Subject: small pick-and-place robot for our assembly machines

We build small assembly machines and sell them through dealers. Many need a two-axis cartesian robot that picks a part from a fixture, lifts it, draws it back and sets it down. We expect to take 300 a year.

It should carry 3 kg, gripper included, through 200 mm horizontally and 100 mm vertically. It should reach 1.2 m/s horizontally and 1 m/s vertically, and return to a taught point within 0.1 mm. When it has drawn back, no part of the robot itself, our gripper apart, may stand more than 100 mm ahead of its front mounting holes, because a press closes there. The load must stay up when power fails.

Our machine beds have four M8 threads on 490 x 67 mm, the long side in the direction of reach. The robots stand side by side at 120 mm pitch. One fitter lifts them into place, so please stay under 20 kg. Our grippers bolt on with four M5 screws on a 25 mm square and need one 6 mm and two 4 mm air lines, connected at the robot's rear. Our controller stands in its own cabinet and drives two 200 V servo axes of 200 W each.

The machines run two shifts in dry indoor halls. Broken motor cables are the commonest reason for a stoppage on what we sell now, and we would like to be rid of them. Dealers do the repairs, so wearing parts should be ones they can order themselves.

We need to buy the robot, without controller, for less than 4,000 euros.

# The design

**An arm that leaves the press free**

The press decides the layout. A fixed beam with a carriage would be simple, but it would stand over the work all the time. So the arm itself must slide: a head on rods, pushed out of a fixed body. Drawn back, the tool face is 583 mm from the base's rear end and the front mounting holes are at 500, so it stands 83 mm ahead of them.

Two 20 mm hardened shafts, 40 mm apart at one height, guide the arm in four flanged ball bushings. The bushings' centres are 130 mm apart. At full reach the tool face is 313 mm ahead of the front pair. Picking up 3 kg (29.4 N), taken at the tool face, then lowers the tool by 29.4 x 313² x 443 / (3 x 206,000 x 15,708) = 0.13 mm, plus a little roll because the tool sits 23.5 mm off the middle. Shafts of 16 mm would sag 2.4 times as much. The sag repeats with the same load, so it can be taught out.

**Keeping both motors still**

The obvious place for the vertical motor is the head. With its brake it weighs 1.4 kg, and its cables would flex at every stroke, which is the failure the customer wants to lose. I put it in the body instead. A third rod, above the guides, is a ball spline. Its nut turns in the body and its shaft slides with the arm, turning a pulley in the head. Moving the arm doesn't turn the spline, so the axes stay independent. Only air tubes flex, in a conduit arching from the hood to the head. The price is a bought spline and an extra pair of bearings at each end.

The controller gives 200 W an axis. I take motors with 0.64 N m rated, 1.9 N m peak and 3,600 rpm. Arm and load come to about 7.6 kg. Reaching 1.2 m/s in 50 mm takes 14.4 m/s², or 109 N. A 20-tooth pulley driven directly would move 60 mm a turn, so it would use only a third of the motor's speed and give only 64 N rated. A ball screw would need a 20 mm lead for the speed, and costs more than belts do. The price aim settles it: two belt stages on each axis.

- Horizontal: 20 to 80 teeth, then a 32-tooth pulley of 3 mm pitch. That is 24 mm a turn, 1.44 m/s, and 159 N rated or 473 N peak after five per cent belt loss.
- Vertical: 20 to 60 teeth, then 20 teeth. That is 20 mm a turn, 1.2 m/s, and 191 N rated or 567 N peak. Load and slide weigh about 32 N.

At peak the motor belts pull 1.9 N m / 9.55 mm = 199 N of the 240 allowed. The axis belts have steel cords for stiffness. Their teeth may carry 770 N horizontally and 640 N vertically. The 80-tooth pulley sits on a clamping bush good for 14 N m, against 7.6 N m.

**Fitting into 120 mm**

The base is 89 mm wide. The horizontal motor lies across the body, and from its tail to the end of its pulley it measures 96 mm. Crowned side covers make room for it and bring the width to 109 mm. The vertical motor, 105.5 mm long with its brake, lies lengthwise under the spline.

The bearings need stiff, accurately bored housings. One casting for the whole body would be about 450 mm long and awkward to machine. I use two small ones on a milled 20 mm plate: a guide frame in front for bushings, spline nut, vertical motor and idler, and a drive stand at the rear for the countershaft and horizontal motor. Dowels place both. At 300 a year, sand casting in A356 suits. Tools for die casting would be hard to pay back, and milling from solid would waste most of the block. Both castings have 1.5 degrees of draft, and their pockets open sideways, so they need no cores.

The two-piece body has a weakness. The long belt is set to 240 N a run, so 480 N acts 132 mm above the middle of the base plate and bends it while it is free. The belt must therefore be tensioned with the base bolted down flat. Bolting down afterwards would overtighten it.

The same volume decides the skin. Covers are vacuum-formed ABS, which needs only simple forms, and the hood is one laser-cut and folded 1.5 mm blank. Head frame, yoke and slider are milled from 6061. Countershaft and spline sleeve are turned from C45, and motor plates and bearing retainers are laser cut.

**Head, stops and leads**

In the head, a 15 mm miniature rail with one long block guides the slider, and eleven teeth of the belt are clamped to the slider's leg. That takes a 399 mm belt and a long head: its underside hangs 33.5 mm below the tool plate's lowest edge, so the gripper must reach past it. Whether the customer's present grippers do must be asked. When the drive pushes down, both runs at the lower idler pull 567 N. Its pin takes 1,134 N, so it is case-hardened and carries the idler on two needle bearings. A jack screw stays behind the idler's bracket, so friction alone doesn't hold it.

Urethane rings on the guide shafts stop the arm 5 mm behind and 3 mm beyond its stroke. At full speed the moving mass alone brings 0.5 x 7.6 x 1.44² = 7.9 J. A 3 mm recess in the head's back clears the front cover's boss, so the rear-stop rings can give 4.5 mm before anything else meets. Whether they stop the arm within that, with the rotors' energy and the motor's thrust added, isn't shown; it must be worked out from the urethane's stiffness, then tried at full speed. Flat pads stop the slider 4 mm above and 2 mm below its stroke.

One cable enters at the rear and parts into an earth wire and five leads, which end in M12 sockets on a plate under the guides. Each socket has its own coding, so no plug fits the wrong one. The plate's long leg keeps the motor leads away from the moving yoke.

**Building and repairing it**

Frame and stand go on the base first, then bushings, spline sleeve, vertical motor, countershaft, idler and long belt. The front cover precedes the guide shafts, which pass through it. Yoke and head follow. The head's sockets have slight play, so its guide screws are tightened with the arm drawn back and the spline turning freely. Then come rail, slider, head cover, tool plate, horizontal motor, hood, plugs and side covers.

The long belt's pulleys overhang to one side, so the endless belt slips off sideways. The vertical motor's belt encircles the spline shaft, so it is changed with the arm fully out, when the shaft's rear end stands level with the belt.

**Check against the brief**

- Strokes of 200 and 100 mm: met.
- Speeds of 1.2 and 1 m/s: met by calculation, at 1.44 and 1.2.
- 3 kg: met by calculation for the drives' thrust. Bushings and rail are to be tested with a gripper that holds the load ahead of the tool face.
- Vertical belt's clamp: met by calculation. Without belt loss the motor's peak gives 1.9 N m x 2π / 20 mm = 597 N. Over seven grooves that would be 85 N a tooth against the 64 allowed, so the clamp has eleven, at 54 N.
- 0.1 mm repeatability: to be tested.
- 100 mm ahead of the front holes: met, at 83.
- Load stays up without power: met, as the motor brake needs only 32 N x 20 mm / 2π = 0.1 N m, and such brakes hold at least the motor's rated torque, here 0.64 N m. But it holds through two belts, and a broken belt would drop the load: safety under a raised load is missed. A spring-closed clamp on the slide must grip the vertical rail whenever power is off, as it must be before anyone reaches under the load. Air opens the clamp, which costs a valve, a fourth tube, a longer rail and room in the head, as the 59 mm block and 106 mm of travel leave only 15 of the rail's 180 mm. Whether such a clamp is sold for this miniature rail, and how it fits into the head, must still be worked out.
- 120 mm pitch: met, at 109. The 11 mm gap is too small for a screwdriver at the side covers, so a robot between neighbours must be unbolted for work inside.
- Under 20 kg: estimated at 18, to be weighed.
- M8 and M5 patterns, air lines, 200 V and 200 W an axis: met.
- Motor cables: met; none moves.
- Two-shift life of belts, bushings, air tubes and stops: to be tested.
- Dry indoor halls: met, as the bare steel shafts and rail need only their lubricant against rust there.
- Parts dealers can order: met for bearings, bushings and three of the four belts. That the vertical axis belt is stocked at 399 mm, and the vertical rail sold cut to 180 mm, must still be confirmed. Missed for the motors, the spline shaft and the 60-tooth pulley, which are finished to order, and for the guide shafts, urethane stops and vertical idler's pin, which must come from us. The makers of all these must sell them to dealers directly, under order numbers that we publish; what that adds to their price has to be asked.
- 4,000 euros: not costed; quotes for 300 a year must settle it before release. Belts instead of screws, sand castings and formed covers serve it.

The model below still lacks the rail clamp, and I won't release it without that, nor before dealers can order the parts named above.

design.py (build123d, millimetres) builds the pieces and their assembly, and ends with product, the parts list, where each made piece names the folder of its shop programs. Its other words: bodies: what moves as one, the first standing still; joins: how the copies of a body hold; joints: a tree, each at 0 in the pose drawn; stops: copies that meet at the end of a range; couples: gears, screws, belts and cables; cables: drawn only; order: each copy with the way it comes from, and how far; show: about six seconds of the product at work; stands: false if it is held, hung or bolted down; mounted: what a wall, door or bench holds; carries: the load of its use; yearly: how many are made in a year; spec: the ratings, loads, sizes and flows of such a product; drives: what moves each axis; tools: tool points with their payload; tolerances: datums, sizes and fits that matter, by piece. Part 1 of 4:

FILE: design.py
"""Two-axis servo pick-and-place robot: a belt-driven arm slides 200 in X, a belt-driven tool plate 100 in Z.

Both motors stay in the body. The arm runs on the two lower rods; the upper rod is a ball spline that
carries the Z motor's torque to the head. x runs from the base's rear end, z from the mounting face.
"""
import math
from collections import namedtuple
from functools import cache

from build123d import *


PX, NX, PY, NY, PZ, NZ = (1, 0, 0), (-1, 0, 0), (0, 1, 0), (0, -1, 0), (0, 0, 1), (0, 0, -1)
UP, DOWN = (Align.CENTER, Align.CENTER, Align.MIN), (Align.CENTER, Align.CENTER, Align.MAX)
SIDES = (-1, 1)
LEAD_IN, SLIP = 0.5, 0.02  # chamfer of every seat, and play of a seat that is joined by hand
PITCH = {3: 0.5, 4: 0.7, 5: 0.8, 6: 1, 12: 1, 16: 1.5, 25: 1.5, 32: 1.5}
CLEAR = {3: 3.4, 4: 4.5, 5: 5.5, 6: 6.6}
# A pattern of holes: their mouths, the way in, and kind "drill", "tap" or "ream"; head is a counterbore (d, depth) or a countersink (d,).
Holes = namedtuple("Holes", "at way d depth kind blind head", defaults=("drill", False, None))

# ---- Axes
X_STROKE, X_OUT, X_OVER_OUT = 200, 152, 3
Z_STROKE, Z_OVER_UP, Z_OVER_DOWN = 100, 4, 2
GUIDE_D, GUIDE_Y, GUIDE_Z = 20, 20, 89
SPLINE_D, SPLINE_Y, SPLINE_Z = 18.2, -14, 238
HEAD_HOME = 503  # the head's back, arm retracted
HEAD_X = HEAD_HOME + X_OUT

# ---- Outside of the body
BASE_L, BODY_W, BASE_T, BASE_CORNER = 510, 89, 20, 5
HALF_W = BODY_W / 2
MOUNT_D, MOUNT_L, MOUNT_W = 10, 490, 67
BODY_REAR, BODY_SEAM, BODY_FRONT, BODY_TOP = 20, 480, 488.5, 287
SHEET, BEND_R = 1.5, 1.5
COVER_X, COVER_Z, COVER_STEP_Z, COVER_STEP_X = (22, 482), (2, 282), 247.5, 250
COVER_CROWN, COVER_SAG, COVER_BAND, COVER_BAND_HIGH = 10, 3.5, (52, 86), 5
COVER_WALL, COVER_EDGE_R, COVER_DRAFT, RECESS_W, RECESS_RIM_R = 1.8, 3.2, 4, 11, 2.1
HOOD_NUTS = [(36, 241.5), (199.5, 241.5), (460, 276)]
BASE_NUTS = [(36, 8), (248, 8), (460, 8)]
TOP_SCREWS = [(460, s * 35) for s in SIDES]
FRONT_SCREWS = [(s * 38, z) for s in SIDES for z in (44.5, 200)]
FRONT_SLOPE, BOSS_D, BOSS_H = 7, 58, 8
CONDUIT_D, CONDUIT_X, CONDUIT_Y, CONDUIT_HEAD_X, FITTING_D, FITTING_H = 21, 350, 21, 32, 29, 33
AIR_Z, AIR_6_Y, AIR_4_Y, BLANK_Y = 222, 10, (-10, -30), 30
GLAND_Z, GLAND_D, GLAND_L, CABLE_D = 50, 45, 37, 15
GROMMET_AT, GROMMET_D, GROMMET_HOLE = (24, 86), 36, 27
EARTH_AT, LUG_T = (0, 24.5, 10), 0.8
STOP_D, STOP_L = 26, 7

# ---- Outside of the head; x counts from the head's back
HEAD_L, HEAD_Y, HEAD_Z, HEAD_STEP, HEAD_STEP_Y = 67, (-31.5, 44.5), (51.5, 263), 7, (-9, -1)
HEAD_WALL, HEAD_R, HEAD_PLAY, HEAD_RIM = 2.5, 5.5, 0.4, 0.8
HEAD_DRAFT = 1
HEAD_SCREWS = [(6, 118), (6, 218)]
SLOT_W, SLOT_BOTTOM = 20, 80.5
BLOCK_L, BLOCK_Y, BLOCK_TOP = 70, (-33, 46), 300
BLOCK_SCREWS = [(17, -16), (57, 29)]
USER_X, USER_Z = (20, 50), (271, 291)
PORT_Z, PORT_6_Y, PORT_4_Y, TWIN_PITCH = 279, 22, -9, 5
TOOL_Y, TOOL_Z, TOOL_FACE = 23.5, 185, 80
TOOL_H, TOOL_W, TOOL_T, TOOL_GROOVE_W, TOOL_GROOVE = 57, 34, 10, 15, 2
TOOL_GRID, TOOL_GRID_EDGE, TOOL_BOLT_PITCH, NECK_Z = 25, 14.5, 20, (188, 248.5)

# ---- Belts of 3 mm pitch and their bought pulleys
# A belt: width, pitch line above the pulley's tips, back, the tooth's height, crest, flank angle and rounding, and the height of a pulley's flanges.
Belt = namedtuple("Belt", "width cord back tooth crest flank rounding flange")
GT3 = Belt(12, 0.38, 1.3, 1.15, 1.4, 14, 0.85, 2.7)  # 3GT, glass cord, on the motors: it is allowed 240 N, and their peak pulls 199 N
AT3 = Belt(20, 0.2, 0.8, 1.1, 1.5, 25, 0.2, 1.6)  # AT3, steel cord, on the axes: 64 N a tooth allow 770 N on X and 640 N on Z, whose peaks are 473 and 567 N
BELT_PITCH, SMALL_TEETH, X_BIG_TEETH, X_DRIVE_TEETH, Z_BIG_TEETH = 3, 20, 80, 32, 60
X_REDUCTION_L, X_BELT_L, Z_REDUCTION_L, Z_BELT_L = 369, 672, 231, 399
HUB_D, HUB_L, FLANGE_T, BELT_PLAY = 22, 8, 1, 1
FLANGED_W = AT3.width + BELT_PLAY + 2 * FLANGE_T


def pitch_r(teeth):
    return teeth * BELT_PITCH / math.tau


def tip_r(teeth, belt):
    return pitch_r(teeth) - belt.cord


def centres(length, small, big):
    """Centre distance of two pulleys in a belt of that length."""
    b = length - (small + big) * BELT_PITCH / 2
    return (b + math.sqrt(b * b - 8 * (pitch_r(big) - pitch_r(small)) ** 2)) / 4


# ---- Bearings: bore, outside, width
B6001, B6901, B6808, B698, HK0810 = (12, 28, 8), (12, 24, 6), (40, 52, 7), (8, 19, 6), (8, 12, 10)
SPACER_TOLERANCE = 0.03  # plus or minus, on a spacer between two bearings, so that clamping their rings doesn't load the balls
# ---- Keys DIN 6885: width, length, depth in the shaft, height in the hub
X_KEY, HEAD_KEY, NUT_KEY = (4, 18, 2.5, 1.8), (3, 18, 1.8, 1.4), (4, 20, 2.5, 3.8)
# ---- 200 W servo motors with a 60 flange, their shafts ordered short and with two flats
MOTOR_W, MOTOR_PILOT, MOTOR_CIRCLE, MOTOR_FLANGE, MOTOR_SHAFT_D, MOTOR_SHAFT_L, SHAFT_FLAT = 60, 50, 70, 7, 11, 26, 0.5
STATOR_L, BRAKE_L, RESOLVER_L, OUTLET, OUTLET_STAGGER = 52, 36, 17.5, 12, 14
PULLEY_GAP = 3.5
MOTOR_TO_BELT = PULLEY_GAP + HUB_L + FLANGE_T + (GT3.width + BELT_PLAY) / 2
MOTOR_BOLTS = [(a * MOTOR_CIRCLE / math.sqrt(8), b * MOTOR_CIRCLE / math.sqrt(8)) for a in SIDES for b in SIDES]
PLATE_T, SLOT_TRAVEL, SHORT_TRAVEL = 6, 6, 4

# ---- Guide frame
STOCK, CAST_DRAFT, CAST_R, WEB = 3, 1.5, 3, 8
FRAME_REAR, FRAME_HALF, FRAME_WALL, FOOT_TOP, SHELF_Z, PAD_X = 335, 43, 10, 34, 117, 409
FRAME_TOP = BODY_TOP - SHEET
BARREL_REAR, BARREL_R, PAD_TOP, JACK_LUG = 435, 32, 176, (400, -24, 164)
BUSH_D, BUSH_L, BUSH_FLANGE_D, BUSH_FLANGE_W, BUSH_FLANGE_T, BUSH_NOSE = 32, 42, 54, 38, 8, 8  # LMHP20UU
BUSH_BOLTS, BUSH_RECESS, BUSH_BOSS = [(a * 12, b * 18) for a in SIDES for b in SIDES], 5, 28
BUSH_FRONT = BODY_SEAM - BUSH_RECESS
X_OVER_IN = HEAD_HOME - STOP_L - BUSH_FRONT - BUSH_FLANGE_T - BUSH_NOSE
FRAME_BOLTS = [(x, s * 30) for x in (352, 446) for s in SIDES]
FRAME_PINS, DOWEL_D = [(400, s * 30) for s in SIDES], 6
# ---- Z drive in the body
NUT_D, NUT_L, NUT_FRONT, NUT_KEYWAY_L = 32, 60, 496, 26
NUT_KEY_X = NUT_FRONT - (NUT_L + NUT_KEYWAY_L - NUT_KEY[1]) / 2  # at the keyway's rear end, so that it holds the nut on the sleeve's floor
SLEEVE_REAR, SLEEVE_FRONT, SLEEVE_BORE, SLEEVE_SHOULDER, SLEEVE_CIRCLE = 422, 488, 21, 43.5, 31
SLEEVE_SEAT, SLEEVE_LIP = 40, 48.5
SLEEVE_BOLTS = [(a * 21, b * 25) for a in SIDES for b in SIDES]
SPLINE_REAR, Z_BIG_W, RETAINER_T = 225, 16, 2
Z_MOTOR_X, Z_MOTOR_Y = PAD_X - PLATE_T, 12
Z_MOTOR_Z = SPLINE_Z - math.sqrt(centres(Z_REDUCTION_L, SMALL_TEETH, Z_BIG_TEETH) ** 2 - (Z_MOTOR_Y - SPLINE_Y) ** 2)
Z_REDUCTION_X = Z_MOTOR_X + MOTOR_TO_BELT
Z_BIG_X = SLEEVE_REAR - Z_BIG_W / 2
Z_PLATE_SLOTS, Z_PLATE_FOOT, Z_JACK_Y = [(s * 36, z) for s in SIDES for z in (135, 151)], (126, 160), -33
# ---- X drive
SHAFT_X, X_BELT_Y, X_BELT_Z = 71, -24, 142
X_IDLER_X = SHAFT_X + centres(X_BELT_L, X_DRIVE_TEETH, X_DRIVE_TEETH)
X_MOTOR_Y, X_MOTOR_Z = 21, 198
X_MOTOR_X = SHAFT_X + math.sqrt(centres(X_REDUCTION_L, SMALL_TEETH, X_BIG_TEETH) ** 2 - (X_MOTOR_Z - X_BELT_Z) ** 2)
X_REDUCTION_Y = X_MOTOR_Y + MOTOR_TO_BELT
STAND_FOOT, STAND_COLUMN, STAND_NECK, STAND_PARTING, STAND_WALL = (34, 82), (38, 78), 112, 16, 7
STAND_NEAR, STAND_BARREL_END, STAND_WEB, STAND_FACE, STAND_R, STAND_PAD_X = -25, -11, 11, 28, 22.5, 95
STAND_SEAT, STAND_LIP, STAND_CIRCLE, CABLE_WAY = 36, 24, 37, 25
STAND_BOLTS = [(x, s * 35) for x in (51, 73) for s in SIDES]
STAND_PINS = [(58, s * 18) for s in SIDES]
HOOD_TAB_SCREW, HOOD_TAB, HOOD_LIP, HOOD_SKIRT = (41, 27), (48, 36), 30, (234, 268)
X_PLATE_SLOTS, X_PLATE_REAR, X_JACK_Z = [(112, 218), (112, 178), (160, 154)], 100, 198
STAND_OFFS, STAND_OFF_L, STAND_OFF_STUD = [(27, 13), (-27, -13), (-44, 46)], 24, 5  # on the X motor's plate; they keep the far cover off the pulleys
SHOULDER_D, X_RING_L, X_BIG_W, X_BUSH_D, X_BUSH_L = 16, 5, 14, 22, 13
X_BIG_Y = STAND_FACE + X_RING_L
# The idler's bracket slides on two dowels. A jack screw in the belt's line draws it to 240 N a run, and two screws hold it down.
X_IDLER_SLOTS, X_IDLER_PINS, X_IDLER_FOOT, X_IDLER_WALL, X_JACK_SEAT = [(382.5, -37), (382.5, -26)], (356, 392), 7, 18, 420
X_PIN_DEPTH, X_PIN_HEAD, X_SHIM = 11, 11, (8.1, 11, 1)
X_CHEEK_FACE = X_BELT_Y + FLANGED_W / 2 + X_SHIM[2]
X_GUIDE_Y = X_CHEEK_FACE + X_IDLER_WALL / 2
YOKE_FRONT = FRAME_REAR - BUSH_FLANGE_T - BUSH_NOSE - STOP_L - X_OVER_OUT - X_STROKE
YOKE_T, YOKE_R, YOKE_SHELF, YOKE_STEP, YOKE_STEP_Z = 14, 13, SHELF_Z + 1.5, 4, 110
SPIGOT_D, SPIGOT_L, SPIGOT_PLAY, SPIGOT_SEAT, GUIDE_THREAD, GUIDE_SCREW_X = 10, 7, 0.03, 7.5, 18, 11.5
HEAD_SOCKET_D = SPIGOT_D + 0.1  # lets the spline line the head up before the guide screws are drawn tight
GUIDE_L = HEAD_HOME - YOKE_FRONT
X_RUN_Z = X_BELT_Z - tip_r(X_DRIVE_TEETH, AT3) - AT3.back
# A belt clamp: length, width, thickness, screw size, screw places. It holds eleven teeth or more: on seven, the Z motor's peak of 597 N would put 85 N each.
X_CLAMP, X_CLAMP_X = (36, 36, 5, 4, [(a * 12, b * 14) for a in SIDES for b in SIDES]), 120
Z_CLAMP, Z_CLAMP_Z = (33, 33, 4.5, 3, [(a * 10, b * 13.5) for a in SIDES for b in SIDES]), 204.5
CHANNEL_W, CHANNEL_RELIEF, CLAMP_CHAMFER = AT3.width + 2, 1.5, 2
CHANNEL_DEPTH = AT3.back - 0.1  # a clamp squeezes its belt before it seats
# ---- Inside the head
BACK_T, LID_T, LID_PILOT, POCKET_FLOOR = 18, 8, 3, 4
BOSS_RECESS_D, BOSS_RECESS = BOSS_D - 2 * BOSS_H, 3  # takes the front cover's boss, so that the stop rings can give 4.5
HEAD_MID = sum(HEAD_Y) / 2
BACK_HALF = (HEAD_Y[1] - HEAD_Y[0]) / 2 - HEAD_WALL - HEAD_PLAY
BACK_Z = (HEAD_Z[0] + HEAD_WALL + 1, HEAD_Z[1] - LID_T)
RAIL_W, RAIL_H, RAIL_L, RAIL_X, RAIL_Z, RAIL_PITCH, RAIL_END, RAIL_SINK = 15, 10, 180, 39, 72, 40, 6, 4.5
CARRIAGE_W, CARRIAGE_L, CARRIAGE_H, CARRIAGE_GRID = 32, 58.8, 16, 25
CARRIAGE_Z = TOOL_Z + TOOL_GRID_EDGE + TOOL_GRID / 2
SPINE_Y, SPINE_LEDGE, SPINE_R = (13.5, 36), 2.5, 3.2
RAIL_BOLTS = [RAIL_END + k * RAIL_PITCH for k in range(5)]
SLIDER_X, SLIDER_T, SLIDER_LEDGE = RAIL_X + CARRIAGE_H, 5, 2
HEAD_LIP, HEAD_CIRCLE, HEAD_RETAINER_ANGLE, HEAD_SHOULDER, HEAD_BORE = 21, 32, 55, 15.5, 10
Z_BELT_X = 40
HEAD_PULLEY_X = Z_BELT_X - FLANGED_W / 2
Z_IDLER_Z = SPLINE_Z - centres(Z_BELT_L, SMALL_TEETH, SMALL_TEETH)
Z_RUN_Y = SPLINE_Y + tip_r(SMALL_TEETH, AT3) + AT3.back
# The idler's bracket rises 5 in its slots to take the belt. A jack screw pushes it down to 290 N a run and stays behind it.
Z_IDLER_SCREWS, Z_IDLER_RISE, Z_IDLER_DROP, Z_BRACKET_T, Z_BRACKET_TOP = [(-17, 108), (-17, 128)], 5, 2, 10, 135.5
Z_JACK_AT, Z_LUG_X, Z_LUG_Y, Z_LUG_Z = (23.5, -24), 29, (-28, -19.5), (141, 149)
Z_PIN_HEAD, Z_PIN_R, Z_PIN_PRESS, THRUST_WASHER, Z_FLOAT = (15, 1.5), 0.5, 0.03, (9.2, 15, 0.5), 0.1
# The belt guard stands between the block and the slider's leg, and keeps a finger in the slot from the belt.
GUARD_T, GUARD_R, GUARD_PLAY, GUARD_SCREWS = 1, 1, 1, [(11.5, 68), (11.5, 244)]
CARRIAGE_SIDE, LEDGE_X = TOOL_Y - CARRIAGE_W / 2, SLIDER_X - SLIDER_LEDGE
GUARD_Y, GUARD_Z, GUARD_TOP = (CARRIAGE_SIDE - GUARD_PLAY - GUARD_T, TOOL_Y - RAIL_W / 2 - 0.5), (GUARD_SCREWS[0][1] - 8, GUARD_SCREWS[1][1] + 8), LEDGE_X - GUARD_PLAY
LEG_X, LEG_Y, LEG_Z = 20.5, (Z_RUN_Y, GUARD_Y[0] - GUARD_PLAY), (Z_CLAMP_Z - Z_CLAMP[0] / 2, Z_CLAMP_Z + Z_CLAMP[0] / 2)
FOOT_X, FOOT_Y = RAIL_X - GUARD_PLAY, SPINE_Y[0] - GUARD_PLAY
# The leg's foot lands flat on a pad at each end; the pads can give 5 before anything else meets.
BUFFER_X, BUFFER_Y, BUFFER_T, BUFFER_HOLE, STEM_D, STEM_L = (21, FOOT_X), (0, 10.5), 9, 6, 6.3, 8
BUFFER_Z = (LEG_Z[1] + Z_OVER_UP + BUFFER_T, LEG_Z[0] - Z_STROKE - Z_OVER_DOWN - BUFFER_T)
TOOL_BOLTS = [CARRIAGE_Z + k * TOOL_BOLT_PITCH for k in (-1, 0, 1)]
LID_SCREWS, LID_L, LID_HALF, LID_RELIEF_X, LID_RELIEF = [(10, 6), (10, 30)], (55, 62), 34, 51, 3
BLOCK_BACK, BLOCK_FRONT, BLOCK_SIDE, BLOCK_ROOF, BLOCK_POCKET_R = 3, 6, 7, 6, 6
# ---- Connector plate; its long leg stands between the leads and the yoke
HARNESS_T, HARNESS_BEND_R, PARTITION_Y = 2.5, 2.5, 38.5
LEAD_D, BRANCH_D, SOCKET_Z, SOCKET_Y, CLAMP_Z = 6, 4.5, 44, 6, 124
LEAD_X, LEAD_Y = [199 + 20 * k for k in range(5)], PARTITION_Y + LEAD_D / 2
HARNESS_X, HARNESS_LOW, HARNESS_HIGH, HARNESS_WINDOW = (LEAD_X[0] - 30, LEAD_X[-1] + 30), 58, 136, (32, 68)
HARNESS_SCREWS = [(HARNESS_X[0] + 8, 24), (HARNESS_X[1] - 8, 24)]
CLAMP_SCREWS = [(LEAD_X[0] + LEAD_X[1]) / 2, (LEAD_X[3] + LEAD_X[4]) / 2]
LEAD_CLAMP = (LEAD_X[-1] - LEAD_X[0] + 16, 12, 10)
INNER_EARTH_AT = (62, -FRAME_HALF, 27)


# ======== Features that many pieces share
def facing(point, way, across=None):
    """A place whose z points along way."""
    return Plane(origin=point, x_dir=across or (PY if abs(way[0]) > 0.5 else PX), z_dir=way).location


def ring_of(d, count, first=0):
    return [(d / 2 * math.cos(math.radians(first + k * 360 / count)), d / 2 * math.sin(math.radians(first + k * 360 / count))) for k in range(count)]


def drilled(holes):
    """Diameter and full depth of the drill that comes before the tap or reamer."""
    if holes.kind == "tap":
        return holes.d - PITCH[holes.d], holes.depth + 2.5 * PITCH[holes.d] * holes.blind
    if holes.kind == "ream":
        return round(holes.d - 0.2, 1), holes.depth + holes.blind
    return holes.d, holes.depth


def drill(*patterns):
    for holes in patterns:
        d, depth = drilled(holes)
        with Locations(*[facing(p, holes.way) for p in holes.at]):
            Cylinder(holes.d / 2, holes.depth, align=UP, mode=Mode.SUBTRACT)
            if holes.blind:
                Cylinder(d / 2, depth, align=UP, mode=Mode.SUBTRACT)
                with Locations((0, 0, depth)):
                    Cone(d / 2, 0, d / 2 * math.tan(math.radians(20)), align=UP, mode=Mode.SUBTRACT)
            if holes.head and len(holes.head) == 2:
                Cylinder(holes.head[0] / 2, holes.head[1], align=UP, mode=Mode.SUBTRACT)
            elif holes.head or holes.kind == "ream":
                mouth = holes.head[0] if holes.head else holes.d + 2 * LEAD_IN
                Cone(mouth / 2, holes.d / 2, (mouth - holes.d) / 2, align=UP, mode=Mode.SUBTRACT)


def seat(points, way, d, depth):
    """A bored seat with a flat floor and a lead-in."""
    with Locations(*[facing(p, way) for p in points]):
        Cylinder(d / 2, depth, align=UP, mode=Mode.SUBTRACT)
        Cone(d / 2 + LEAD_IN, d / 2, LEAD_IN, align=UP, mode=Mode.SUBTRACT)


def slab(x, y, z, mode=Mode.ADD):
    """A box between the limits given on each axis."""
    with Locations((sum(x) / 2, sum(y) / 2, sum(z) / 2)):
        Box(abs(x[1] - x[0]), abs(y[1] - y[0]), abs(z[1] - z[0]), mode=mode)


def outline(corners, plane=Plane.XY, inset=0):
    """A sketch through corners (u, v) or (u, v, radius)."""
    with BuildSketch(plane) as sketch:
        Polygon(*[c[:2] for c in corners], align=None)
        for u, v, r in (c for c in corners if len(c) > 2 and c[2]):
            fillet(sketch.vertices().sort_by_distance((u, v, 0))[0], r)
        if inset:
            offset(amount=-inset)
    return sketch.sketch


def rectangle(u, v, r=0):
    return [(u[0], v[0], r), (u[1], v[0], r), (u[1], v[1], r), (u[0], v[1], r)]


def half_section(outside, inside=()):
    """The sketch of a turned piece from its outside and its bore, each (diameter, z) with z rising."""
    inside = list(inside) or [(0, outside[0][1]), (0, outside[-1][1])]
    points = [(d / 2, z) for d, z in [*outside, *inside[::-1]]]
    return outline([p for k, p in enumerate(points) if p != points[k - 1]], Plane.XZ)


def tube(outer, bore, length, edge=0.3):
    """Outside and bore of a ring with broken edges."""
    return ([(outer - 2 * edge, 0), (outer, edge), (outer, length - edge), (outer - 2 * edge, length)],
            [(bore + 2 * edge, 0), (bore, edge), (bore, length - edge), (bore + 2 * edge, length)])


def turned(profile):
    with BuildPart() as piece:
        revolve(half_section(*profile), Axis.Z)
    return piece.part


def hexagon(across_flats, z=0):
    with BuildSketch(Plane.XY.offset(z)) as sketch:
        RegularPolygon(across_flats / 2, 6, major_radius=False)
    return sketch.sketch


def belt_grooves(teeth, belt, z):
    """The gaps of a timing pulley, in the form of its belt's teeth."""
    tip, half = tip_r(teeth, belt), belt.crest / 2
    floor, mouth = tip - belt.tooth, half + belt.tooth * math.tan(math.radians(belt.flank))
    gap = outline([(tip, mouth), (floor, half, belt.rounding), (floor, -half, belt.rounding), (tip, -mouth), (tip + 0.3, 0)])
    with BuildSketch(Plane.XY.offset(z)) as sketch:
        with PolarLocations(0, teeth):
            add(gap)
    return sketch.sketch


def keyseat(key, shaft_d, z, length=None, play=0):
    """A round-ended seat for a key on the +x side of a shaft along z."""
    with BuildPart() as room:
        with BuildSketch(Plane.YZ.offset(shaft_d / 2 - key[2])):
            with Locations((0, z)):
                SlotOverall(length or key[1], key[0] + play, rotation=90)
        extrude(amount=shaft_d / 2)
    return room.part


def keyway(key, bore, length):
    slab((0, bore / 2 + key[3]), (-key[0] / 2, key[0] / 2), (0, length), Mode.SUBTRACT)


def boss_recess(place):
    """The room that the front cover's boss takes in the head's back"""
    with Locations(place):
        Cone(BOSS_RECESS_D / 2 + BOSS_RECESS, BOSS_RECESS_D / 2, BOSS_RECESS, align=UP, mode=Mode.SUBTRACT)


def side_plane(y):
    """The plane at y, with x and z as its axes."""
    return Plane.XZ.offset(-y)


def cast_pocket(corners, mouth, floor):
    """The drafted, filleted room that the sand takes from one side of a casting."""
    with BuildPart() as room:
        extrude(outline(corners, side_plane(mouth)).face(), abs(mouth - floor), dir=(0, math.copysign(1, floor - mouth), 0), taper=CAST_DRAFT)
        fillet(room.faces().sort_by(Axis.Y)[0 if floor < mouth else -1].edges(), CAST_R)
    return room.part


# ======== Base
BASE_MOUNTS = Holes([(BASE_L / 2 + a * MOUNT_L / 2, b * MOUNT_W / 2, BASE_T) for a in SIDES for b in SIDES], NZ, MOUNT_D, BASE_T)
BASE_BOLTS = Holes([(x, y, 0) for x, y in FRAME_BOLTS + STAND_BOLTS], PZ, CLEAR[6], BASE_T, head=(11, 7))
BASE_PINS = Holes([(x, y, BASE_T) for x, y in FRAME_PINS + STAND_PINS], NZ, DOWEL_D - SLIP, 8, "ream", True)
BASE_TAPS = Holes([(x, y, BASE_T) for x, y in HARNESS_SCREWS], NZ, 4, 10, "tap", True)
BASE_SIDE_TAPS = [Holes([(x, s * HALF_W, z) for x, z in BASE_NUTS], (0, -s, 0), 4, 10, "tap", True) for s in SIDES]
BASE_EARTH = Holes([EARTH_AT], PX, 4, 9, "tap", True)


def make_base():
    with BuildPart() as base:
        slab((0, BASE_L), (-HALF_W, HALF_W), (0, BASE_T))
        chamfer(base.edges().filter_by(Axis.Z), BASE_CORNER)
        chamfer(base.faces().sort_by(Axis.Z)[-1].edges(), LEAD_IN)
        drill(BASE_MOUNTS, BASE_BOLTS, BASE_PINS, BASE_TAPS, *BASE_SIDE_TAPS, BASE_EARTH)
    return base.part


# ======== Guide frame: carries the four bushings, the spline nut, the Z motor and the X idler
GUIDES = [(s * GUIDE_Y, GUIDE_Z) for s in SIDES]
BUSH_SCREWS = [(y + u, z + v) for y, z in GUIDES for u, v in BUSH_BOLTS]
BUSH_POCKET = rectangle((-GUIDE_Y - BUSH_FLANGE_W / 2 - 0.5, GUIDE_Y + BUSH_FLANGE_W / 2 + 0.5), (GUIDE_Z - BUSH_FLANGE_D / 2 - 1, GUIDE_Z + BUSH_FLANGE_D / 2 + 1), 8)
FRAME_FOOT_TAPS = Holes([(x, y, BASE_T) for x, y in FRAME_BOLTS], PZ, 6, FOOT_TOP - BASE_T + 2, "tap")
FRAME_FOOT_PINS = Holes([(x, y, BASE_T) for x, y in FRAME_PINS], PZ, DOWEL_D + SLIP, 9, "ream", True)
FRAME_FRONT_BUSH_TAPS = Holes([(BUSH_FRONT, y, z) for y, z in BUSH_SCREWS], NX, 5, 11, "tap", True)
FRAME_REAR_BUSH_TAPS = Holes([(FRAME_REAR, y, z) for y, z in BUSH_SCREWS], PX, 5, 11, "tap", True)
FRAME_COVER_TAPS = Holes([(BODY_SEAM, y, z) for y, z in FRONT_SCREWS], NX, 4, FRAME_WALL + 2, "tap")
FRAME_RETAINER_TAPS = Holes([(BODY_SEAM, SPLINE_Y + y, SPLINE_Z + z) for y, z in SLEEVE_BOLTS], NX, 4, 10, "tap", True)
FRAME_TOP_TAPS = Holes([(x, y, FRAME_TOP) for x, y in TOP_SCREWS], NZ, 4, 10, "tap", True)
FRAME_PAD_TAPS = Holes([(PAD_X, y, z) for y, z in Z_PLATE_SLOTS], PX, 5, 14, "tap")
FRAME_SHELF_TAPS = Holes([(x, y, SHELF_Z) for x, y in X_IDLER_SLOTS], NZ, 5, 9.5, "tap", True)
FRAME_SHELF_PINS = Holes([(x, X_GUIDE_Y, SHELF_Z) for x in X_IDLER_PINS], NZ, DOWEL_D - SLIP, BASE_PINS.depth, "ream", True)
# The X jack screw's head lies in the near pocket: a driver reaches it through the front wall, and in service a key from the side.
FRAME_X_JACK = Holes([(BODY_SEAM, X_BELT_Y, X_BELT_Z)], NX, CLEAR[5], BODY_SEAM - PAD_X, head=(10, BODY_SEAM - X_JACK_SEAT))
FRAME_JACK = Holes([(PAD_X - PLATE_T / 2, Z_JACK_Y, PAD_TOP)], NZ, 4, PAD_TOP - JACK_LUG[2], "tap")


@cache
def frame_casting():
    """The frame as it leaves the sand, parted at y = 0."""
    rear, front, bottom, top = FRAME_REAR - STOCK, BODY_SEAM + STOCK, BASE_T - STOCK, FRAME_TOP + STOCK
    crown, pad, wall = SPLINE_Z + BARREL_R, PAD_X - STOCK, BODY_SEAM - FRAME_WALL
    side = [(rear, bottom, 3), (front, bottom, 3), (front, top, 3), (450, top, 5), (450, crown, 4), (BARREL_REAR, crown, 6), (BARREL_REAR, PAD_TOP, 4),
            (JACK_LUG[0], PAD_TOP, 3), (JACK_LUG[0], 160, 3), (pad, 154, 4), (pad, SHELF_Z + STOCK, 3), (rear, SHELF_Z + STOCK, 3)]
    boss, left, right = GUIDE_Z - 31, FRAME_REAR + BUSH_BOSS, BUSH_FRONT - BUSH_BOSS
    bay = [(FRAME_REAR + FRAME_WALL, FOOT_TOP, 5), (wall, FOOT_TOP, 5), (wall, boss, 5), (right, boss, 5), (right, 102, 6), (left, 102, 6), (left, boss, 5), (FRAME_REAR + FRAME_WALL, boss, 5)]
    upright = [(PAD_X + 12, 122, 6), (wall, 122, 6), (wall, 206, 5), (BARREL_REAR + 8, 206, 5), (BARREL_REAR + 8, 164, 5), (PAD_X + 12, 164, 6)]
    mouth = FRAME_HALF + 1
    with BuildPart() as frame:
        for s in SIDES:
            extrude(outline(side, side_plane(0)).face(), FRAME_HALF, dir=(0, s, 0), taper=CAST_DRAFT)
        for s in SIDES:
            add([cast_pocket(room, s * mouth, s * WEB / 2) for room in (bay, upright)], mode=Mode.SUBTRACT)
            add(cast_pocket(rectangle((420, 500), (crown - 5, 300), 5), s * mouth, s * (FRAME_HALF - 3.5)), mode=Mode.SUBTRACT)  # room for the hood's nuts
        add(cast_pocket(rectangle((BARREL_REAR + 8, wall), (214, 258), 6), mouth, SPLINE_Y + BARREL_R), mode=Mode.SUBTRACT)
    return frame.part


def make_guide_frame():
    across = (-50, 50)
    with BuildPart() as frame:
        add(frame_casting())
        slab((FRAME_REAR, BODY_SEAM), across, (BASE_T, FRAME_TOP), Mode.INTERSECT)
        slab((FRAME_REAR, PAD_X), across, (SHELF_Z, JACK_LUG[2]), Mode.SUBTRACT)
        slab((FRAME_REAR, PAD_X), (JACK_LUG[1], across[1]), (SHELF_Z, FRAME_TOP), Mode.SUBTRACT)
        extrude(outline(BUSH_POCKET, Plane.YZ.offset(BUSH_FRONT)), BUSH_RECESS, dir=PX, mode=Mode.SUBTRACT)
        seat([(BUSH_FRONT, y, z) for y, z in GUIDES], NX, BUSH_D, BUSH_FRONT - FRAME_REAR)
        seat([(FRAME_REAR, y, z) for y, z in GUIDES], PX, BUSH_D, LEAD_IN)
        seat([(BODY_SEAM, SPLINE_Y, SPLINE_Z)], NX, B6808[1], SLEEVE_SEAT)
        drill(Holes([(BODY_SEAM, SPLINE_Y, SPLINE_Z)], NX, SLEEVE_LIP, BODY_SEAM - BARREL_REAR + 1))
        drill(FRAME_FOOT_TAPS, FRAME_FOOT_PINS, FRAME_FRONT_BUSH_TAPS, FRAME_REAR_BUSH_TAPS, FRAME_COVER_TAPS, FRAME_RETAINER_TAPS,
              FRAME_TOP_TAPS, FRAME_PAD_TAPS, FRAME_SHELF_TAPS, FRAME_SHELF_PINS, FRAME_JACK, FRAME_X_JACK)
    return frame.part


# ======== Drive stand: carries the countershaft and the X motor
STAND_FOOT_TAPS = Holes([(x, y, BASE_T) for x, y in STAND_BOLTS], PZ, 6, FOOT_TOP - BASE_T + 2, "tap")
STAND_FOOT_PINS = Holes([(x, y, BASE_T) for x, y in STAND_PINS], PZ, DOWEL_D + SLIP, 9, "ream", True)
RETAINER_BOLTS = ring_of(STAND_CIRCLE, 3, 90)
STAND_RETAINER_TAPS = Holes([(SHAFT_X + x, STAND_FACE, X_BELT_Z - z) for x, z in RETAINER_BOLTS], NY, 3, 8, "tap", True)
STAND_PAD_TAPS = Holes([(x, X_MOTOR_Y, z) for x, z in X_PLATE_SLOTS], NY, 5, X_MOTOR_Y - STAND_WEB, "tap")
STAND_HOOD_TAPS = [Holes([(HOOD_TAB_SCREW[0], s * FRAME_HALF, HOOD_TAB_SCREW[1])], (0, -s, 0), 4, 10, "tap", True) for s in SIDES]
STAND_EARTH = Holes([INNER_EARTH_AT], PY, 4, 9, "tap", True)
STAND_CABLE_WAY = Holes([(STAND_COLUMN[0], 0, GLAND_Z)], PX, CABLE_WAY, STAND_COLUMN[1] - STAND_COLUMN[0])
STAND_JACK = Holes([(STAND_PAD_X - 11, X_MOTOR_Y + PLATE_T / 2, X_JACK_Z)], PX, 4, 11, "tap")


@cache
def stand_casting():
    """The stand as it leaves the sand, parted at y = STAND_PARTING."""
    (heel, toe), (rear, front), bottom, far = STAND_FOOT, STAND_COLUMN, BASE_T - STOCK, 200
    left, right, top, lug = SHAFT_X - STAND_R, SHAFT_X + STAND_R, X_BELT_Z + STAND_R, STAND_PAD_X - 11
    side = [(heel, bottom, 3), (toe, bottom, 3), (toe, FOOT_TOP, 2), (front, FOOT_TOP + 4, 3), (front, STAND_NECK, 8), (110, 144, 10), (172, 144, 8), (172, 164, 8), (126, 164, 4),
            (126, 228, 8), (98, 228, 8), (lug, 210, 8), (lug, top, 5), (left, top, STAND_R - 1), (left, STAND_NECK + 12, 8), (rear, STAND_NECK, 8), (rear, FOOT_TOP + 4, 3), (heel, FOOT_TOP, 2)]
    beyond_barrel = [(front + 1, 100, 5), (far, 100, 5), (far, 240, 5), (60, 240, 5), (60, top + 1, 5), (right, top + 1, STAND_R), (right, X_BELT_Z - 10, STAND_R - 2), (front + 1, STAND_NECK + 3, 5)]
    column = rectangle((rear + STAND_WALL, front - STAND_WALL), (FOOT_TOP + 2, STAND_NECK - 2), 6)
    above = lambda z: rectangle((10, far), (z, 250), 5)
    near, away = -FRAME_HALF - STOCK, FRAME_HALF + STOCK
    with BuildPart() as stand:
        for y in (near + 1, away - 1):
            extrude(outline(side, side_plane(STAND_PARTING)).face(), abs(y - STAND_PARTING), dir=(0, math.copysign(1, y), 0), taper=CAST_DRAFT)
        for room, mouth, floor in [(above(FOOT_TOP - 1), near, STAND_NEAR), (above(STAND_NECK + 3), STAND_NEAR - 1, STAND_BARREL_END), (beyond_barrel, STAND_BARREL_END - 1, STAND_WEB),
                                   (column, STAND_NEAR - 1, STAND_WEB), (above(FOOT_TOP - 1), away, STAND_FACE + 2), (column, STAND_FACE + 3, X_MOTOR_Y),
                                   (rectangle((STAND_PAD_X + 2, far), (100, 240), 5), STAND_FACE + 3, X_MOTOR_Y + 2)]:
            add(cast_pocket(room, mouth, floor), mode=Mode.SUBTRACT)
    return stand.part


def make_drive_stand():
    with BuildPart() as stand:
        add(stand_casting())
        slab((0, 200), (-FRAME_HALF, FRAME_HALF), (BASE_T, 250), Mode.INTERSECT)
        slab((0, 200), (STAND_FACE, 50), (STAND_NECK, 250), Mode.SUBTRACT)
        slab((STAND_PAD_X, 200), (X_MOTOR_Y, 50), (STAND_NECK, 250), Mode.SUBTRACT)
        seat([(SHAFT_X, STAND_FACE, X_BELT_Z)], NY, B6001[1], STAND_SEAT)
        drill(Holes([(SHAFT_X, STAND_FACE, X_BELT_Z)], NY, STAND_LIP, STAND_FACE - STAND_BARREL_END))
        drill(STAND_FOOT_TAPS, STAND_FOOT_PINS, STAND_RETAINER_TAPS, STAND_PAD_TAPS, *STAND_HOOD_TAPS, STAND_EARTH, STAND_CABLE_WAY, STAND_JACK)
    return stand.part


# ======== Hood: top, rear wall and skirts from one blank
OUTER_R = BEND_R + SHEET
HOOD_GAP, CLINCH_HOLE = 0.25, 5.4
SKIRT_STEP_X = COVER_STEP_X + 6
HOOD_SKIRT_EDGE = [(BODY_REAR + HOOD_GAP, HOOD_SKIRT[0]), (SKIRT_STEP_X - (HOOD_SKIRT[1] - HOOD_SKIRT[0]), HOOD_SKIRT[0]), (SKIRT_STEP_X, HOOD_SKIRT[1]), (BODY_SEAM, HOOD_SKIRT[1])]
HOOD_LIP_TOP = HOOD_SKIRT[0] - 2
HOOD_LIP_EDGE = [(HOOD_TAB[0], BASE_T), (HOOD_TAB[0], HOOD_TAB[1]), (HOOD_LIP, HOOD_TAB[1] + 8), (HOOD_LIP, HOOD_LIP_TOP)]
HOOD_TOP_HOLES = [(CONDUIT_X, CONDUIT_Y, 25.5), *[(x, y, CLEAR[4]) for x, y in TOP_SCREWS]]
HOOD_REAR_HOLES = [(0, GLAND_Z, 32.5), (*GROMMET_AT, GROMMET_HOLE), *[(y, AIR_Z, 12.3) for y in (BLANK_Y, AIR_6_Y, *AIR_4_Y)]]


def bend_section(corner, u, v, plane, inner=BEND_R, outer=OUTER_R):
    """The quarter ring of a bend whose outer faces would meet at corner; u and v point into the bend."""
    with BuildSketch(plane) as sketch:
        with Locations((corner[0] + u * outer, corner[1] + v * outer)):
            Circle(outer)
            Circle(inner, mode=Mode.SUBTRACT)
        with Locations(corner):
            Rectangle(2 * outer, 2 * outer, mode=Mode.INTERSECT)
    return sketch.sketch


def make_hood():
    flat, start, under = HALF_W - OUTER_R, BODY_REAR + OUTER_R, BODY_TOP - OUTER_R
    with BuildPart() as hood:
        slab((start, BODY_SEAM), (-flat, flat), (FRAME_TOP, BODY_TOP))
        slab((BODY_REAR, BODY_REAR + SHEET), (-flat, flat), (BASE_T, under))
        slab((BODY_REAR, BODY_REAR + SHEET), (HOOD_GAP - FRAME_HALF, FRAME_HALF - HOOD_GAP), (HOOD_SKIRT[0], under))
        extrude(bend_section((BODY_REAR, BODY_TOP), 1, -1, side_plane(0)), flat, both=True)
        for s in SIDES:
            extrude(bend_section((s * HALF_W, BODY_TOP), -s, -1, Plane.YZ.offset(start)), BODY_SEAM - start, dir=PX)
            extrude(outline([*HOOD_SKIRT_EDGE, (BODY_SEAM, under), (BODY_REAR + HOOD_GAP, under)], side_plane(s * HALF_W)), SHEET, dir=(0, -s, 0))
            extrude(bend_section((BODY_REAR, s * HALF_W), 1, -s, Plane.XY.offset(BASE_T)), HOOD_LIP_TOP - BASE_T, dir=PZ)
            extrude(outline([(start, BASE_T), *HOOD_LIP_EDGE, (start, HOOD_LIP_TOP)], side_plane(s * HALF_W)), SHEET, dir=(0, -s, 0))
            drill(Holes([(x, s * HALF_W, z) for x, z in HOOD_NUTS], (0, -s, 0), CLINCH_HOLE, SHEET))
            drill(Holes([(HOOD_TAB_SCREW[0], s * HALF_W, HOOD_TAB_SCREW[1])], (0, -s, 0), CLEAR[4], SHEET))
        drill(*[Holes([(x, y, BODY_TOP)], NZ, d, SHEET) for x, y, d in HOOD_TOP_HOLES])
        drill(*[Holes([(BODY_REAR, y, z)], PX, d, SHEET) for y, z, d in HOOD_REAR_HOLES])
    return hood.part


# ======== Vacuum-formed covers. Each lies rim down on z = 0; its form runs on below the rim, where the skirt is trimmed off.
SKIRT = 5


def shoulder_edges(part):
    """The edges between a form's side walls and its top."""
    walls = [f for f in part.faces() if f.bounding_box().min.Z < 0.01 - SKIRT < f.bounding_box().max.Z]
    tops = {e for f in part.faces() if f.bounding_box().min.Z > 0 for e in f.edges()}
    return [e for f in walls for e in f.edges() if e in tops]


def screw_recess(point, way, inset):
    """A U-shaped recess that opens toward the cover's edge, its floor one wall above the rim."""
    with BuildPart() as recess:
        with BuildSketch(Plane(origin=(*point, 14), x_dir=way, z_dir=NZ)):
            with Locations((10, 0)):
                SlotCenterToCenter(20, RECESS_W + 1 + 2 * inset)
        extrude(amount=14 - COVER_WALL + inset, taper=COVER_DRAFT)
        fillet(recess.faces().sort_by(Axis.Z)[0].edges(), 0.5 + inset)
    return recess.part


def shell(form):
    with BuildPart() as cover:
        add(form[0])
        add(form[1], mode=Mode.SUBTRACT)
        split(bisect_by=Plane.XY)
    return cover.part


COVER_PLAN = [(COVER_X[0], COVER_Z[0], 7), (COVER_X[1], COVER_Z[0], 7), (COVER_X[1], COVER_Z[1], 11), (COVER_STEP_X, COVER_Z[1], 12),
              (COVER_STEP_X - COVER_Z[1] + COVER_STEP_Z, COVER_STEP_Z, 12), (COVER_X[0], COVER_STEP_Z, 6)]


@cache
def side_form(inset):
    """The near side cover's outside, or with an inset of one wall its inside."""
    (bottom, top), (low, high) = COVER_Z, COVER_BAND
    with BuildPart() as form:
        extrude(outline(COVER_PLAN, Plane.XY.offset(-SKIRT), inset - SKIRT * math.tan(math.radians(COVER_DRAFT))).face(), COVER_CROWN + SKIRT + 1, dir=PZ, taper=COVER_DRAFT)
        with BuildSketch(Plane.YZ) as crown:
            with BuildLine():
                arc = ThreePointArc((bottom - 2, COVER_CROWN - COVER_SAG - inset), ((bottom + top) / 2, COVER_CROWN - inset), (top + 2, COVER_CROWN - COVER_SAG - inset))
                Polyline(arc @ 1, (top + 2, -SKIRT), (bottom - 2, -SKIRT), arc @ 0)
            make_face()
            floor = COVER_BAND_HIGH - inset
            with Locations(((low + high) / 2, floor)):
                Trapezoid(high - low - 2 + 1.5 * inset, 8, 105, align=(Align.CENTER, Align.MIN), mode=Mode.SUBTRACT)
            for y in (low, high):
                fillet(crown.vertices().sort_by_distance((y, COVER_CROWN, 0))[0], COVER_EDGE_R + 0.3 - inset)
                fillet(crown.vertices().sort_by_distance((y + math.copysign(1, low + high - 2 * y), floor - 2, 0))[0], 0.5 + inset)
        extrude(amount=BASE_L, mode=Mode.INTERSECT)
        fillet(shoulder_edges(form.part), COVER_EDGE_R - inset)
        add([screw_recess(p, PY, inset) for p in HOOD_NUTS] + [screw_recess(p, NY, inset) for p in BASE_NUTS], mode=Mode.SUBTRACT)
        fillet(form.edges(Select.NEW), RECESS_RIM_R - inset)
    return form.part


COVER_HOLES = Holes([(x, y, COVER_WALL) for x, y in HOOD_NUTS + BASE_NUTS], NZ, 5, COVER_WALL)


@cache
def make_near_side_cover():
    with BuildPart() as cover:
        add(shell((side_form(0), side_form(COVER_WALL))))
        drill(COVER_HOLES)
    return cover.part


def make_far_side_cover():
    with BuildPart() as cover:
        add(make_near_side_cover())
        mirror(about=Plane.YZ, mode=Mode.REPLACE)
    return cover.part


@cache
def front_form(inset):
    """The front cover, with the body's y and z as its x and y."""
    depth, bottom, lean = BODY_FRONT - BODY_SEAM, BASE_T + 0.3, math.tan(math.radians(COVER_DRAFT))
    lip = depth - FRONT_SLOPE
    side = [(bottom - (SKIRT + lip) * lean - 0.5, -3 * SKIRT), (BODY_TOP + (SKIRT + lip) * lean + 0.5, -3 * SKIRT), (BODY_TOP - 0.1, lip, 5), (BODY_TOP - FRONT_SLOPE, depth, 5), (bottom + FRONT_SLOPE, depth, 5), (bottom + 0.1, lip, 5)]
    walls = [(s * (HALF_W - inset - z * lean), z) for s, z in ((-1, -SKIRT), (1, -SKIRT), (1, 20), (-1, 20))]
    boss = [(0, 0), (BOSS_D / 2 + depth, 0), (BOSS_D / 2 - BOSS_H, depth + BOSS_H, 5), (0, depth + BOSS_H)]
    with BuildPart() as cone:
        revolve(outline([(max(u - inset * math.sqrt(2) + (inset if v else 0), 0) if u else 0, v - inset if v else 0, *[q - inset for q in r]) for u, v, *r in boss], Plane.XZ), Axis.Z)
    with BuildPart() as form:
        extrude(outline(side, Plane.YZ, inset), HALF_W + 2, both=True)
        extrude(outline(walls, Plane.XZ), 2 * BODY_TOP, both=True, mode=Mode.INTERSECT)
        fillet([e for f in (form.faces().sort_by(Axis.X)[k] for k in (0, -1)) for e in f.edges() if e.center().Z > 0.01 - SKIRT], COVER_EDGE_R + 0.8 - inset)
        with Locations((SPLINE_Y, SPLINE_Z, 0)):
            add(cone.part)
        extrude(outline(walls, Plane.XZ), 2 * BODY_TOP, both=True, mode=Mode.INTERSECT)
        add([screw_recess(p, (math.copysign(1, p[0]), 0, 0), inset) for p in FRONT_SCREWS], mode=Mode.SUBTRACT)
        fillet(form.edges(Select.NEW), RECESS_RIM_R - inset)
    return form.part


FRONT_HOLES = Holes([(y, z, COVER_WALL) for y, z in FRONT_SCREWS], NZ, 5, COVER_WALL)
FRONT_BUSH_HOLES = Holes([(y, z, BODY_FRONT - BODY_SEAM) for y, z in GUIDES], NZ, BUSH_D + 1.5, 4)
FRONT_NUT_HOLE = Holes([(SPLINE_Y, SPLINE_Z, BODY_FRONT - BODY_SEAM + BOSS_H)], NZ, NUT_D + 2, 4)


def make_front_cover():
    with BuildPart() as cover:
        add(shell((front_form(0), front_form(COVER_WALL))))
        drill(FRONT_HOLES, FRONT_BUSH_HOLES, FRONT_NUT_HOLE)
    return cover.part


@cache
def head_form(inset):
    """The head cover, with the head's y and z as its x and y; the form runs on past the open top. The cover goes on from the front, before the tool plate."""
    (near, far), lean, low = HEAD_Y, math.tan(math.radians(HEAD_DRAFT)), HEAD_L - HEAD_STEP
    section = [(near - 3 * SKIRT * lean, -3 * SKIRT), (far + 3 * SKIRT * lean, -3 * SKIRT), (far - HEAD_L * lean, HEAD_L, HEAD_R), (HEAD_STEP_Y[1], HEAD_L, HEAD_R + 1),
               (HEAD_STEP_Y[0], low, 4), (near + low * lean, low, HEAD_R)]
    ends = [(HEAD_Z[0] + inset - SKIRT * lean, -SKIRT), (HEAD_Z[1] + 22, -SKIRT), (HEAD_Z[1] + 14, 80), (HEAD_Z[0] + inset + 80 * lean, 80)]
    with BuildPart() as form:
        extrude(outline(section, Plane.XZ, inset), 2 * BLOCK_TOP, both=True)
        extrude(outline(ends, Plane.YZ), BODY_W, both=True, mode=Mode.INTERSECT)
        fillet([e for k in (0, -1) for e in form.faces().sort_by(Axis.Y)[k].edges() if e.center().Z > 0.01 - SKIRT], HEAD_R - 0.5 - inset)
    return form.part


HEAD_COVER_TOP = HEAD_Z[1] - 0.5
HEAD_SLOT = rectangle((TOOL_Y - SLOT_W / 2, TOOL_Y + SLOT_W / 2), (SLOT_BOTTOM, HEAD_Z[1] + 12), 3.5)
HEAD_COVER_HOLES = [Holes([(y, z, x) for x, z in HEAD_SCREWS], way, CLEAR[4], HEAD_WALL + 1) for y, way in zip(HEAD_Y, (PX, NX))]


def make_head_cover():
    with BuildPart() as cover:
        add(shell((head_form(0), head_form(HEAD_WALL))))
        split(bisect_by=side_plane(HEAD_COVER_TOP))
        split(bisect_by=Plane.XY.offset(HEAD_RIM))  # the rim stays clear of the near shaft and its stop ring
        extrude(outline(HEAD_SLOT, Plane.XY.offset(HEAD_L)), 2 * HEAD_WALL, dir=NZ, mode=Mode.SUBTRACT)
        boss_recess(Pos(SPLINE_Y, SPLINE_Z, 0))
        drill(*HEAD_COVER_HOLES)
    return cover.part


# ======== Arm: two guide shafts between head and yoke
SPIGOT = SPIGOT_D - SPIGOT_PLAY
GUIDE_END = [(SPIGOT - 2 * LEAD_IN, -SPIGOT_L), (SPIGOT, LEAD_IN - SPIGOT_L), (SPIGOT, 0), (GUIDE_D - 1, 0), (GUIDE_D, 1)]
GUIDE_SHAFT = GUIDE_END + [(d, GUIDE_L - z) for d, z in GUIDE_END[::-1]], []
GUIDE_TAPS = [Holes([(0, 0, z)], way, 6, GUIDE_THREAD, "tap", True) for z, way in ((-SPIGOT_L, PZ), (GUIDE_L + SPIGOT_L, NZ))]
STOP_RING = tube(STOP_D, GUIDE_D - 0.5, STOP_L, LEAD_IN)  # 90 Shore A like the buffers, stretched onto the shaft
BUFFER_PLAN = rectangle(*[((a - b) / 2, (b - a) / 2) for a, b in (BUFFER_X, BUFFER_Y)], 1)


def make_guide_shaft():
    with BuildPart() as shaft:
        revolve(half_section(*GUIDE_SHAFT), Axis.Z)
        drill(*GUIDE_TAPS)
    return shaft.part


def make_stop_ring():
    return turned(STOP_RING)


def make_buffer():
    """A flat pad whose stem is pressed into its lug; z = 0 is its seat."""
    with BuildPart() as buffer:
        extrude(outline(BUFFER_PLAN), BUFFER_T, dir=PZ)
        Cylinder(STEM_D / 2, STEM_L, align=DOWN)
        chamfer(buffer.faces().sort_by(Axis.Z)[0].edges(), LEAD_IN)
    return buffer.part


# The yoke's x counts from its front face
POST_Y = (X_BELT_Y - X_CLAMP[1] / 2, X_BELT_Y + X_CLAMP[1] / 2)
SHELF_END = X_CLAMP_X + X_CLAMP[0] / 2 - YOKE_FRONT
YOKE_SIDE = [(POST_Y[0], GUIDE_Z - YOKE_R, YOKE_R), (GUIDE_Y + YOKE_R, GUIDE_Z - YOKE_R, YOKE_R - 1), (GUIDE_Y + YOKE_R, GUIDE_Z + YOKE_R, YOKE_R - 1),
             (POST_Y[1], GUIDE_Z + YOKE_R, 8), (POST_Y[1], X_RUN_Z, 1), (POST_Y[0], X_RUN_Z, 1)]
YOKE_BOLTS = Holes([(0, y, z) for y, z in GUIDES], NX, CLEAR[6], YOKE_T)
YOKE_TAPS = Holes([(X_CLAMP_X - YOKE_FRONT + x, X_BELT_Y + y, X_RUN_Z) for x, y in X_CLAMP[4]], NZ, 4, 9, "tap", True)

def make_yoke():
    with BuildPart() as yoke:
        extrude(outline(YOKE_SIDE, Plane.YZ.offset(-YOKE_T)), YOKE_T + SHELF_END, dir=PX)
        slab((0, SHELF_END), (-HALF_W, HALF_W), (0, YOKE_SHELF), Mode.SUBTRACT)
        slab((-YOKE_T, YOKE_STEP - YOKE_T), (-HALF_W, HALF_W), (YOKE_STEP_Z, X_RUN_Z), Mode.SUBTRACT)  # clears the stand while the stop rings give
        seat(YOKE_BOLTS.at, NX, SPIGOT_D, SPIGOT_SEAT)
        drill(YOKE_BOLTS, YOKE_TAPS)
    return yoke.part


def clamp_features(clamp):
    """A belt clamp's outline, the places of its grooves and its screw holes."""
    length, width, thick, screw, places = clamp
    count = length // BELT_PITCH
    return (rectangle((-length / 2, length / 2), (-width / 2, width / 2)), [(k - (count - 1) / 2) * BELT_PITCH for k in range(count)],
            Holes([(x, y, -thick) for x, y in places], PZ, CLEAR[screw], thick))


def belt_clamp(clamp):
    """Its channel takes the belt's back, its grooves the teeth; they run out into a relief on each side"""
    length, _, thick = clamp[:3]
    plan, grooves, holes = clamp_features(clamp)
    floor = CHANNEL_DEPTH + AT3.tooth
    with BuildPart() as plate:
        extrude(outline(plan), thick, dir=NZ)
        chamfer(plate.faces().sort_by(Axis.Z)[0].edges().filter_by(Axis.Y), CLAMP_CHAMFER)
        Box(length, CHANNEL_W, CHANNEL_DEPTH, align=DOWN, mode=Mode.SUBTRACT)
        with Locations(*[(0, s * (CHANNEL_W - CHANNEL_RELIEF) / 2, 0) for s in SIDES]):
            Box(length, CHANNEL_RELIEF, floor, align=DOWN, mode=Mode.SUBTRACT)
        with BuildSketch(Plane.XZ):
            with Locations(*[(x, -floor) for x in grooves]):
                Trapezoid(AT3.crest + 2 * AT3.tooth * math.tan(math.radians(AT3.flank)), AT3.tooth, 90 - AT3.flank, rotation=180, align=(Align.CENTER, Align.MAX))
        extrude(amount=CHANNEL_W / 2, both=True, mode=Mode.SUBTRACT)
        drill(holes)
    return plate.part


def make_x_belt_clamp():
    return belt_clamp(X_CLAMP)


def make_z_belt_clamp():
    return belt_clamp(Z_CLAMP)


# ======== X drive
DRIVE_W = AT3.width + BELT_PLAY
DRIVE_Y = X_BELT_Y - DRIVE_W / 2
SHAFT_START = DRIVE_Y + LEAD_IN  # short of the pulley's face, so that the end screw clamps the pulley on the collar
SHAFT_COLLAR, SHAFT_L = (DRIVE_W - LEAD_IN, STAND_FACE - STAND_SEAT - SHAFT_START), X_BIG_Y + X_BUSH_L - SHAFT_START
KEY_AT = SHAFT_COLLAR[0] / 2
COUNTERSHAFT = [(B6001[0] - 1, 0), (B6001[0], LEAD_IN), (B6001[0], SHAFT_COLLAR[0]), (SHOULDER_D, SHAFT_COLLAR[0]), (SHOULDER_D, SHAFT_COLLAR[1]),
                (B6001[0], SHAFT_COLLAR[1]), (B6001[0], SHAFT_L - LEAD_IN), (B6001[0] - 1, SHAFT_L)], []
COUNTERSHAFT_TAP = Holes([(0, 0, 0)], PZ, 5, 12, "tap", True)
X_SPACER_L = STAND_SEAT - 2 * B6001[2]
X_INNER_SPACER, X_OUTER_SPACER, X_PULLEY_RING = tube(SHOULDER_D, B6001[0] + 0.1, X_SPACER_L), tube(B6001[1] - 0.1, STAND_LIP, X_SPACER_L), tube(SHOULDER_D, B6001[0] + 0.1, X_RING_L)


def make_countershaft():
    with BuildPart() as shaft:
        revolve(half_section(*COUNTERSHAFT), Axis.Z)
        add(keyseat(X_KEY, B6001[0], KEY_AT), mode=Mode.SUBTRACT)
        drill(COUNTERSHAFT_TAP)
    return shaft.part


def make_x_inner_spacer():
    return turned(X_INNER_SPACER)


def make_x_outer_spacer():
    return turned(X_OUTER_SPACER)


def make_x_pulley_ring():
    return turned(X_PULLEY_RING)


X_RETAINER_HOLES = [Holes([(0, 0, 0)], PZ, STAND_LIP + 1, RETAINER_T), Holes([(x, y, 0) for x, y in RETAINER_BOLTS], PZ, CLEAR[3], RETAINER_T)]


def make_x_bearing_retainer():
    with BuildPart() as plate:
        Cylinder(STAND_R, RETAINER_T, align=UP)
        drill(*X_RETAINER_HOLES)
    return plate.part


# Motor plates lie about the motor's axis: x and y are the body's x and -z on the X plate, its y and z on the Z plate.
MOTOR_TAPS = Holes([(x, y, PLATE_T) for x, y in MOTOR_BOLTS], NZ, 5, PLATE_T, "tap")
PILOT_BORE = MOTOR_PILOT + SLIP
X_PLATE_HOLES = [(x - X_MOTOR_X, X_MOTOR_Z - z) for x, z in X_PLATE_SLOTS]
X_PLATE_SIDE = rectangle((X_PLATE_REAR - X_MOTOR_X, 32), (-32, 54), 5)
STAND_OFF_TAPS = Holes([(x, y, PLATE_T) for x, y in STAND_OFFS], NZ, 4, PLATE_T, "tap")
Z_PLATE_HOLES = [(y - Z_MOTOR_Y, z - Z_MOTOR_Z) for y, z in [*Z_PLATE_SLOTS, (X_BELT_Y, X_BELT_Z)]]  # the last one passes the X jack screw
Z_PLATE_LOW, Z_PLATE_STEP, Z_PLATE_NEAR = Z_PLATE_FOOT[0] - Z_MOTOR_Z, Z_PLATE_FOOT[1] - Z_MOTOR_Z, -HALF_W - Z_MOTOR_Y
Z_PLATE_SIDE = [(Z_PLATE_NEAR, Z_PLATE_LOW, 4), (HALF_W - Z_MOTOR_Y, Z_PLATE_LOW, 4), (HALF_W - Z_MOTOR_Y, 31, 4), (-32, 31, 4), (-32, Z_PLATE_STEP, 2.5), (Z_PLATE_NEAR, Z_PLATE_STEP, 4)]


def motor_plate(side, slots, angle, *taps):
    with BuildPart() as plate:
        extrude(outline(side), PLATE_T, dir=PZ)
        with BuildSketch():
            with Locations(*slots):
                SlotCenterToCenter(SHORT_TRAVEL, CLEAR[5], rotation=angle)
        extrude(amount=PLATE_T, mode=Mode.SUBTRACT)
        seat([(0, 0, 0)], PZ, PILOT_BORE, PLATE_T)
        drill(MOTOR_TAPS, *taps)
    return plate.part


def make_x_motor_plate():
    return motor_plate(X_PLATE_SIDE, X_PLATE_HOLES, 0, STAND_OFF_TAPS)


def make_z_motor_plate():
    return motor_plate(Z_PLATE_SIDE, Z_PLATE_HOLES, 90)


# The idler's pin stops short of its seat's floor, so that its screw clamps both inner rings, their spacer and the shim on the bracket.
X_PIN_IN = X_PIN_DEPTH - LEAD_IN
X_PIN_L = X_PIN_IN + X_SHIM[2] + FLANGED_W
X_IDLER_PIN = [(B698[0] - 1, 0), (B698[0], LEAD_IN), (B698[0], X_PIN_L), (X_PIN_HEAD, X_PIN_L), (X_PIN_HEAD, X_PIN_L + 1.5), (X_PIN_HEAD - 1, X_PIN_L + 2)], []
X_PIN_TAP = Holes([(0, 0, 0)], PZ, 4, 10.5, "tap", True)
X_IDLER_SPACER = tube(X_PIN_HEAD, B698[0] + 0.1, FLANGED_W - 2 * B698[2])


def make_x_idler_pin():
    with BuildPart() as pin:
        revolve(half_section(*X_IDLER_PIN), Axis.Z)
        drill(X_PIN_TAP)
    return pin.part


def make_x_idler_spacer():
    return turned(X_IDLER_SPACER)


X_CHEEK = (X_CHEEK_FACE, X_CHEEK_FACE + X_IDLER_WALL)
X_BRACKET_X, X_BRACKET_TOP, X_BRACKET_R = (X_IDLER_X - 12, 400), X_BELT_Z + 9, 5.5
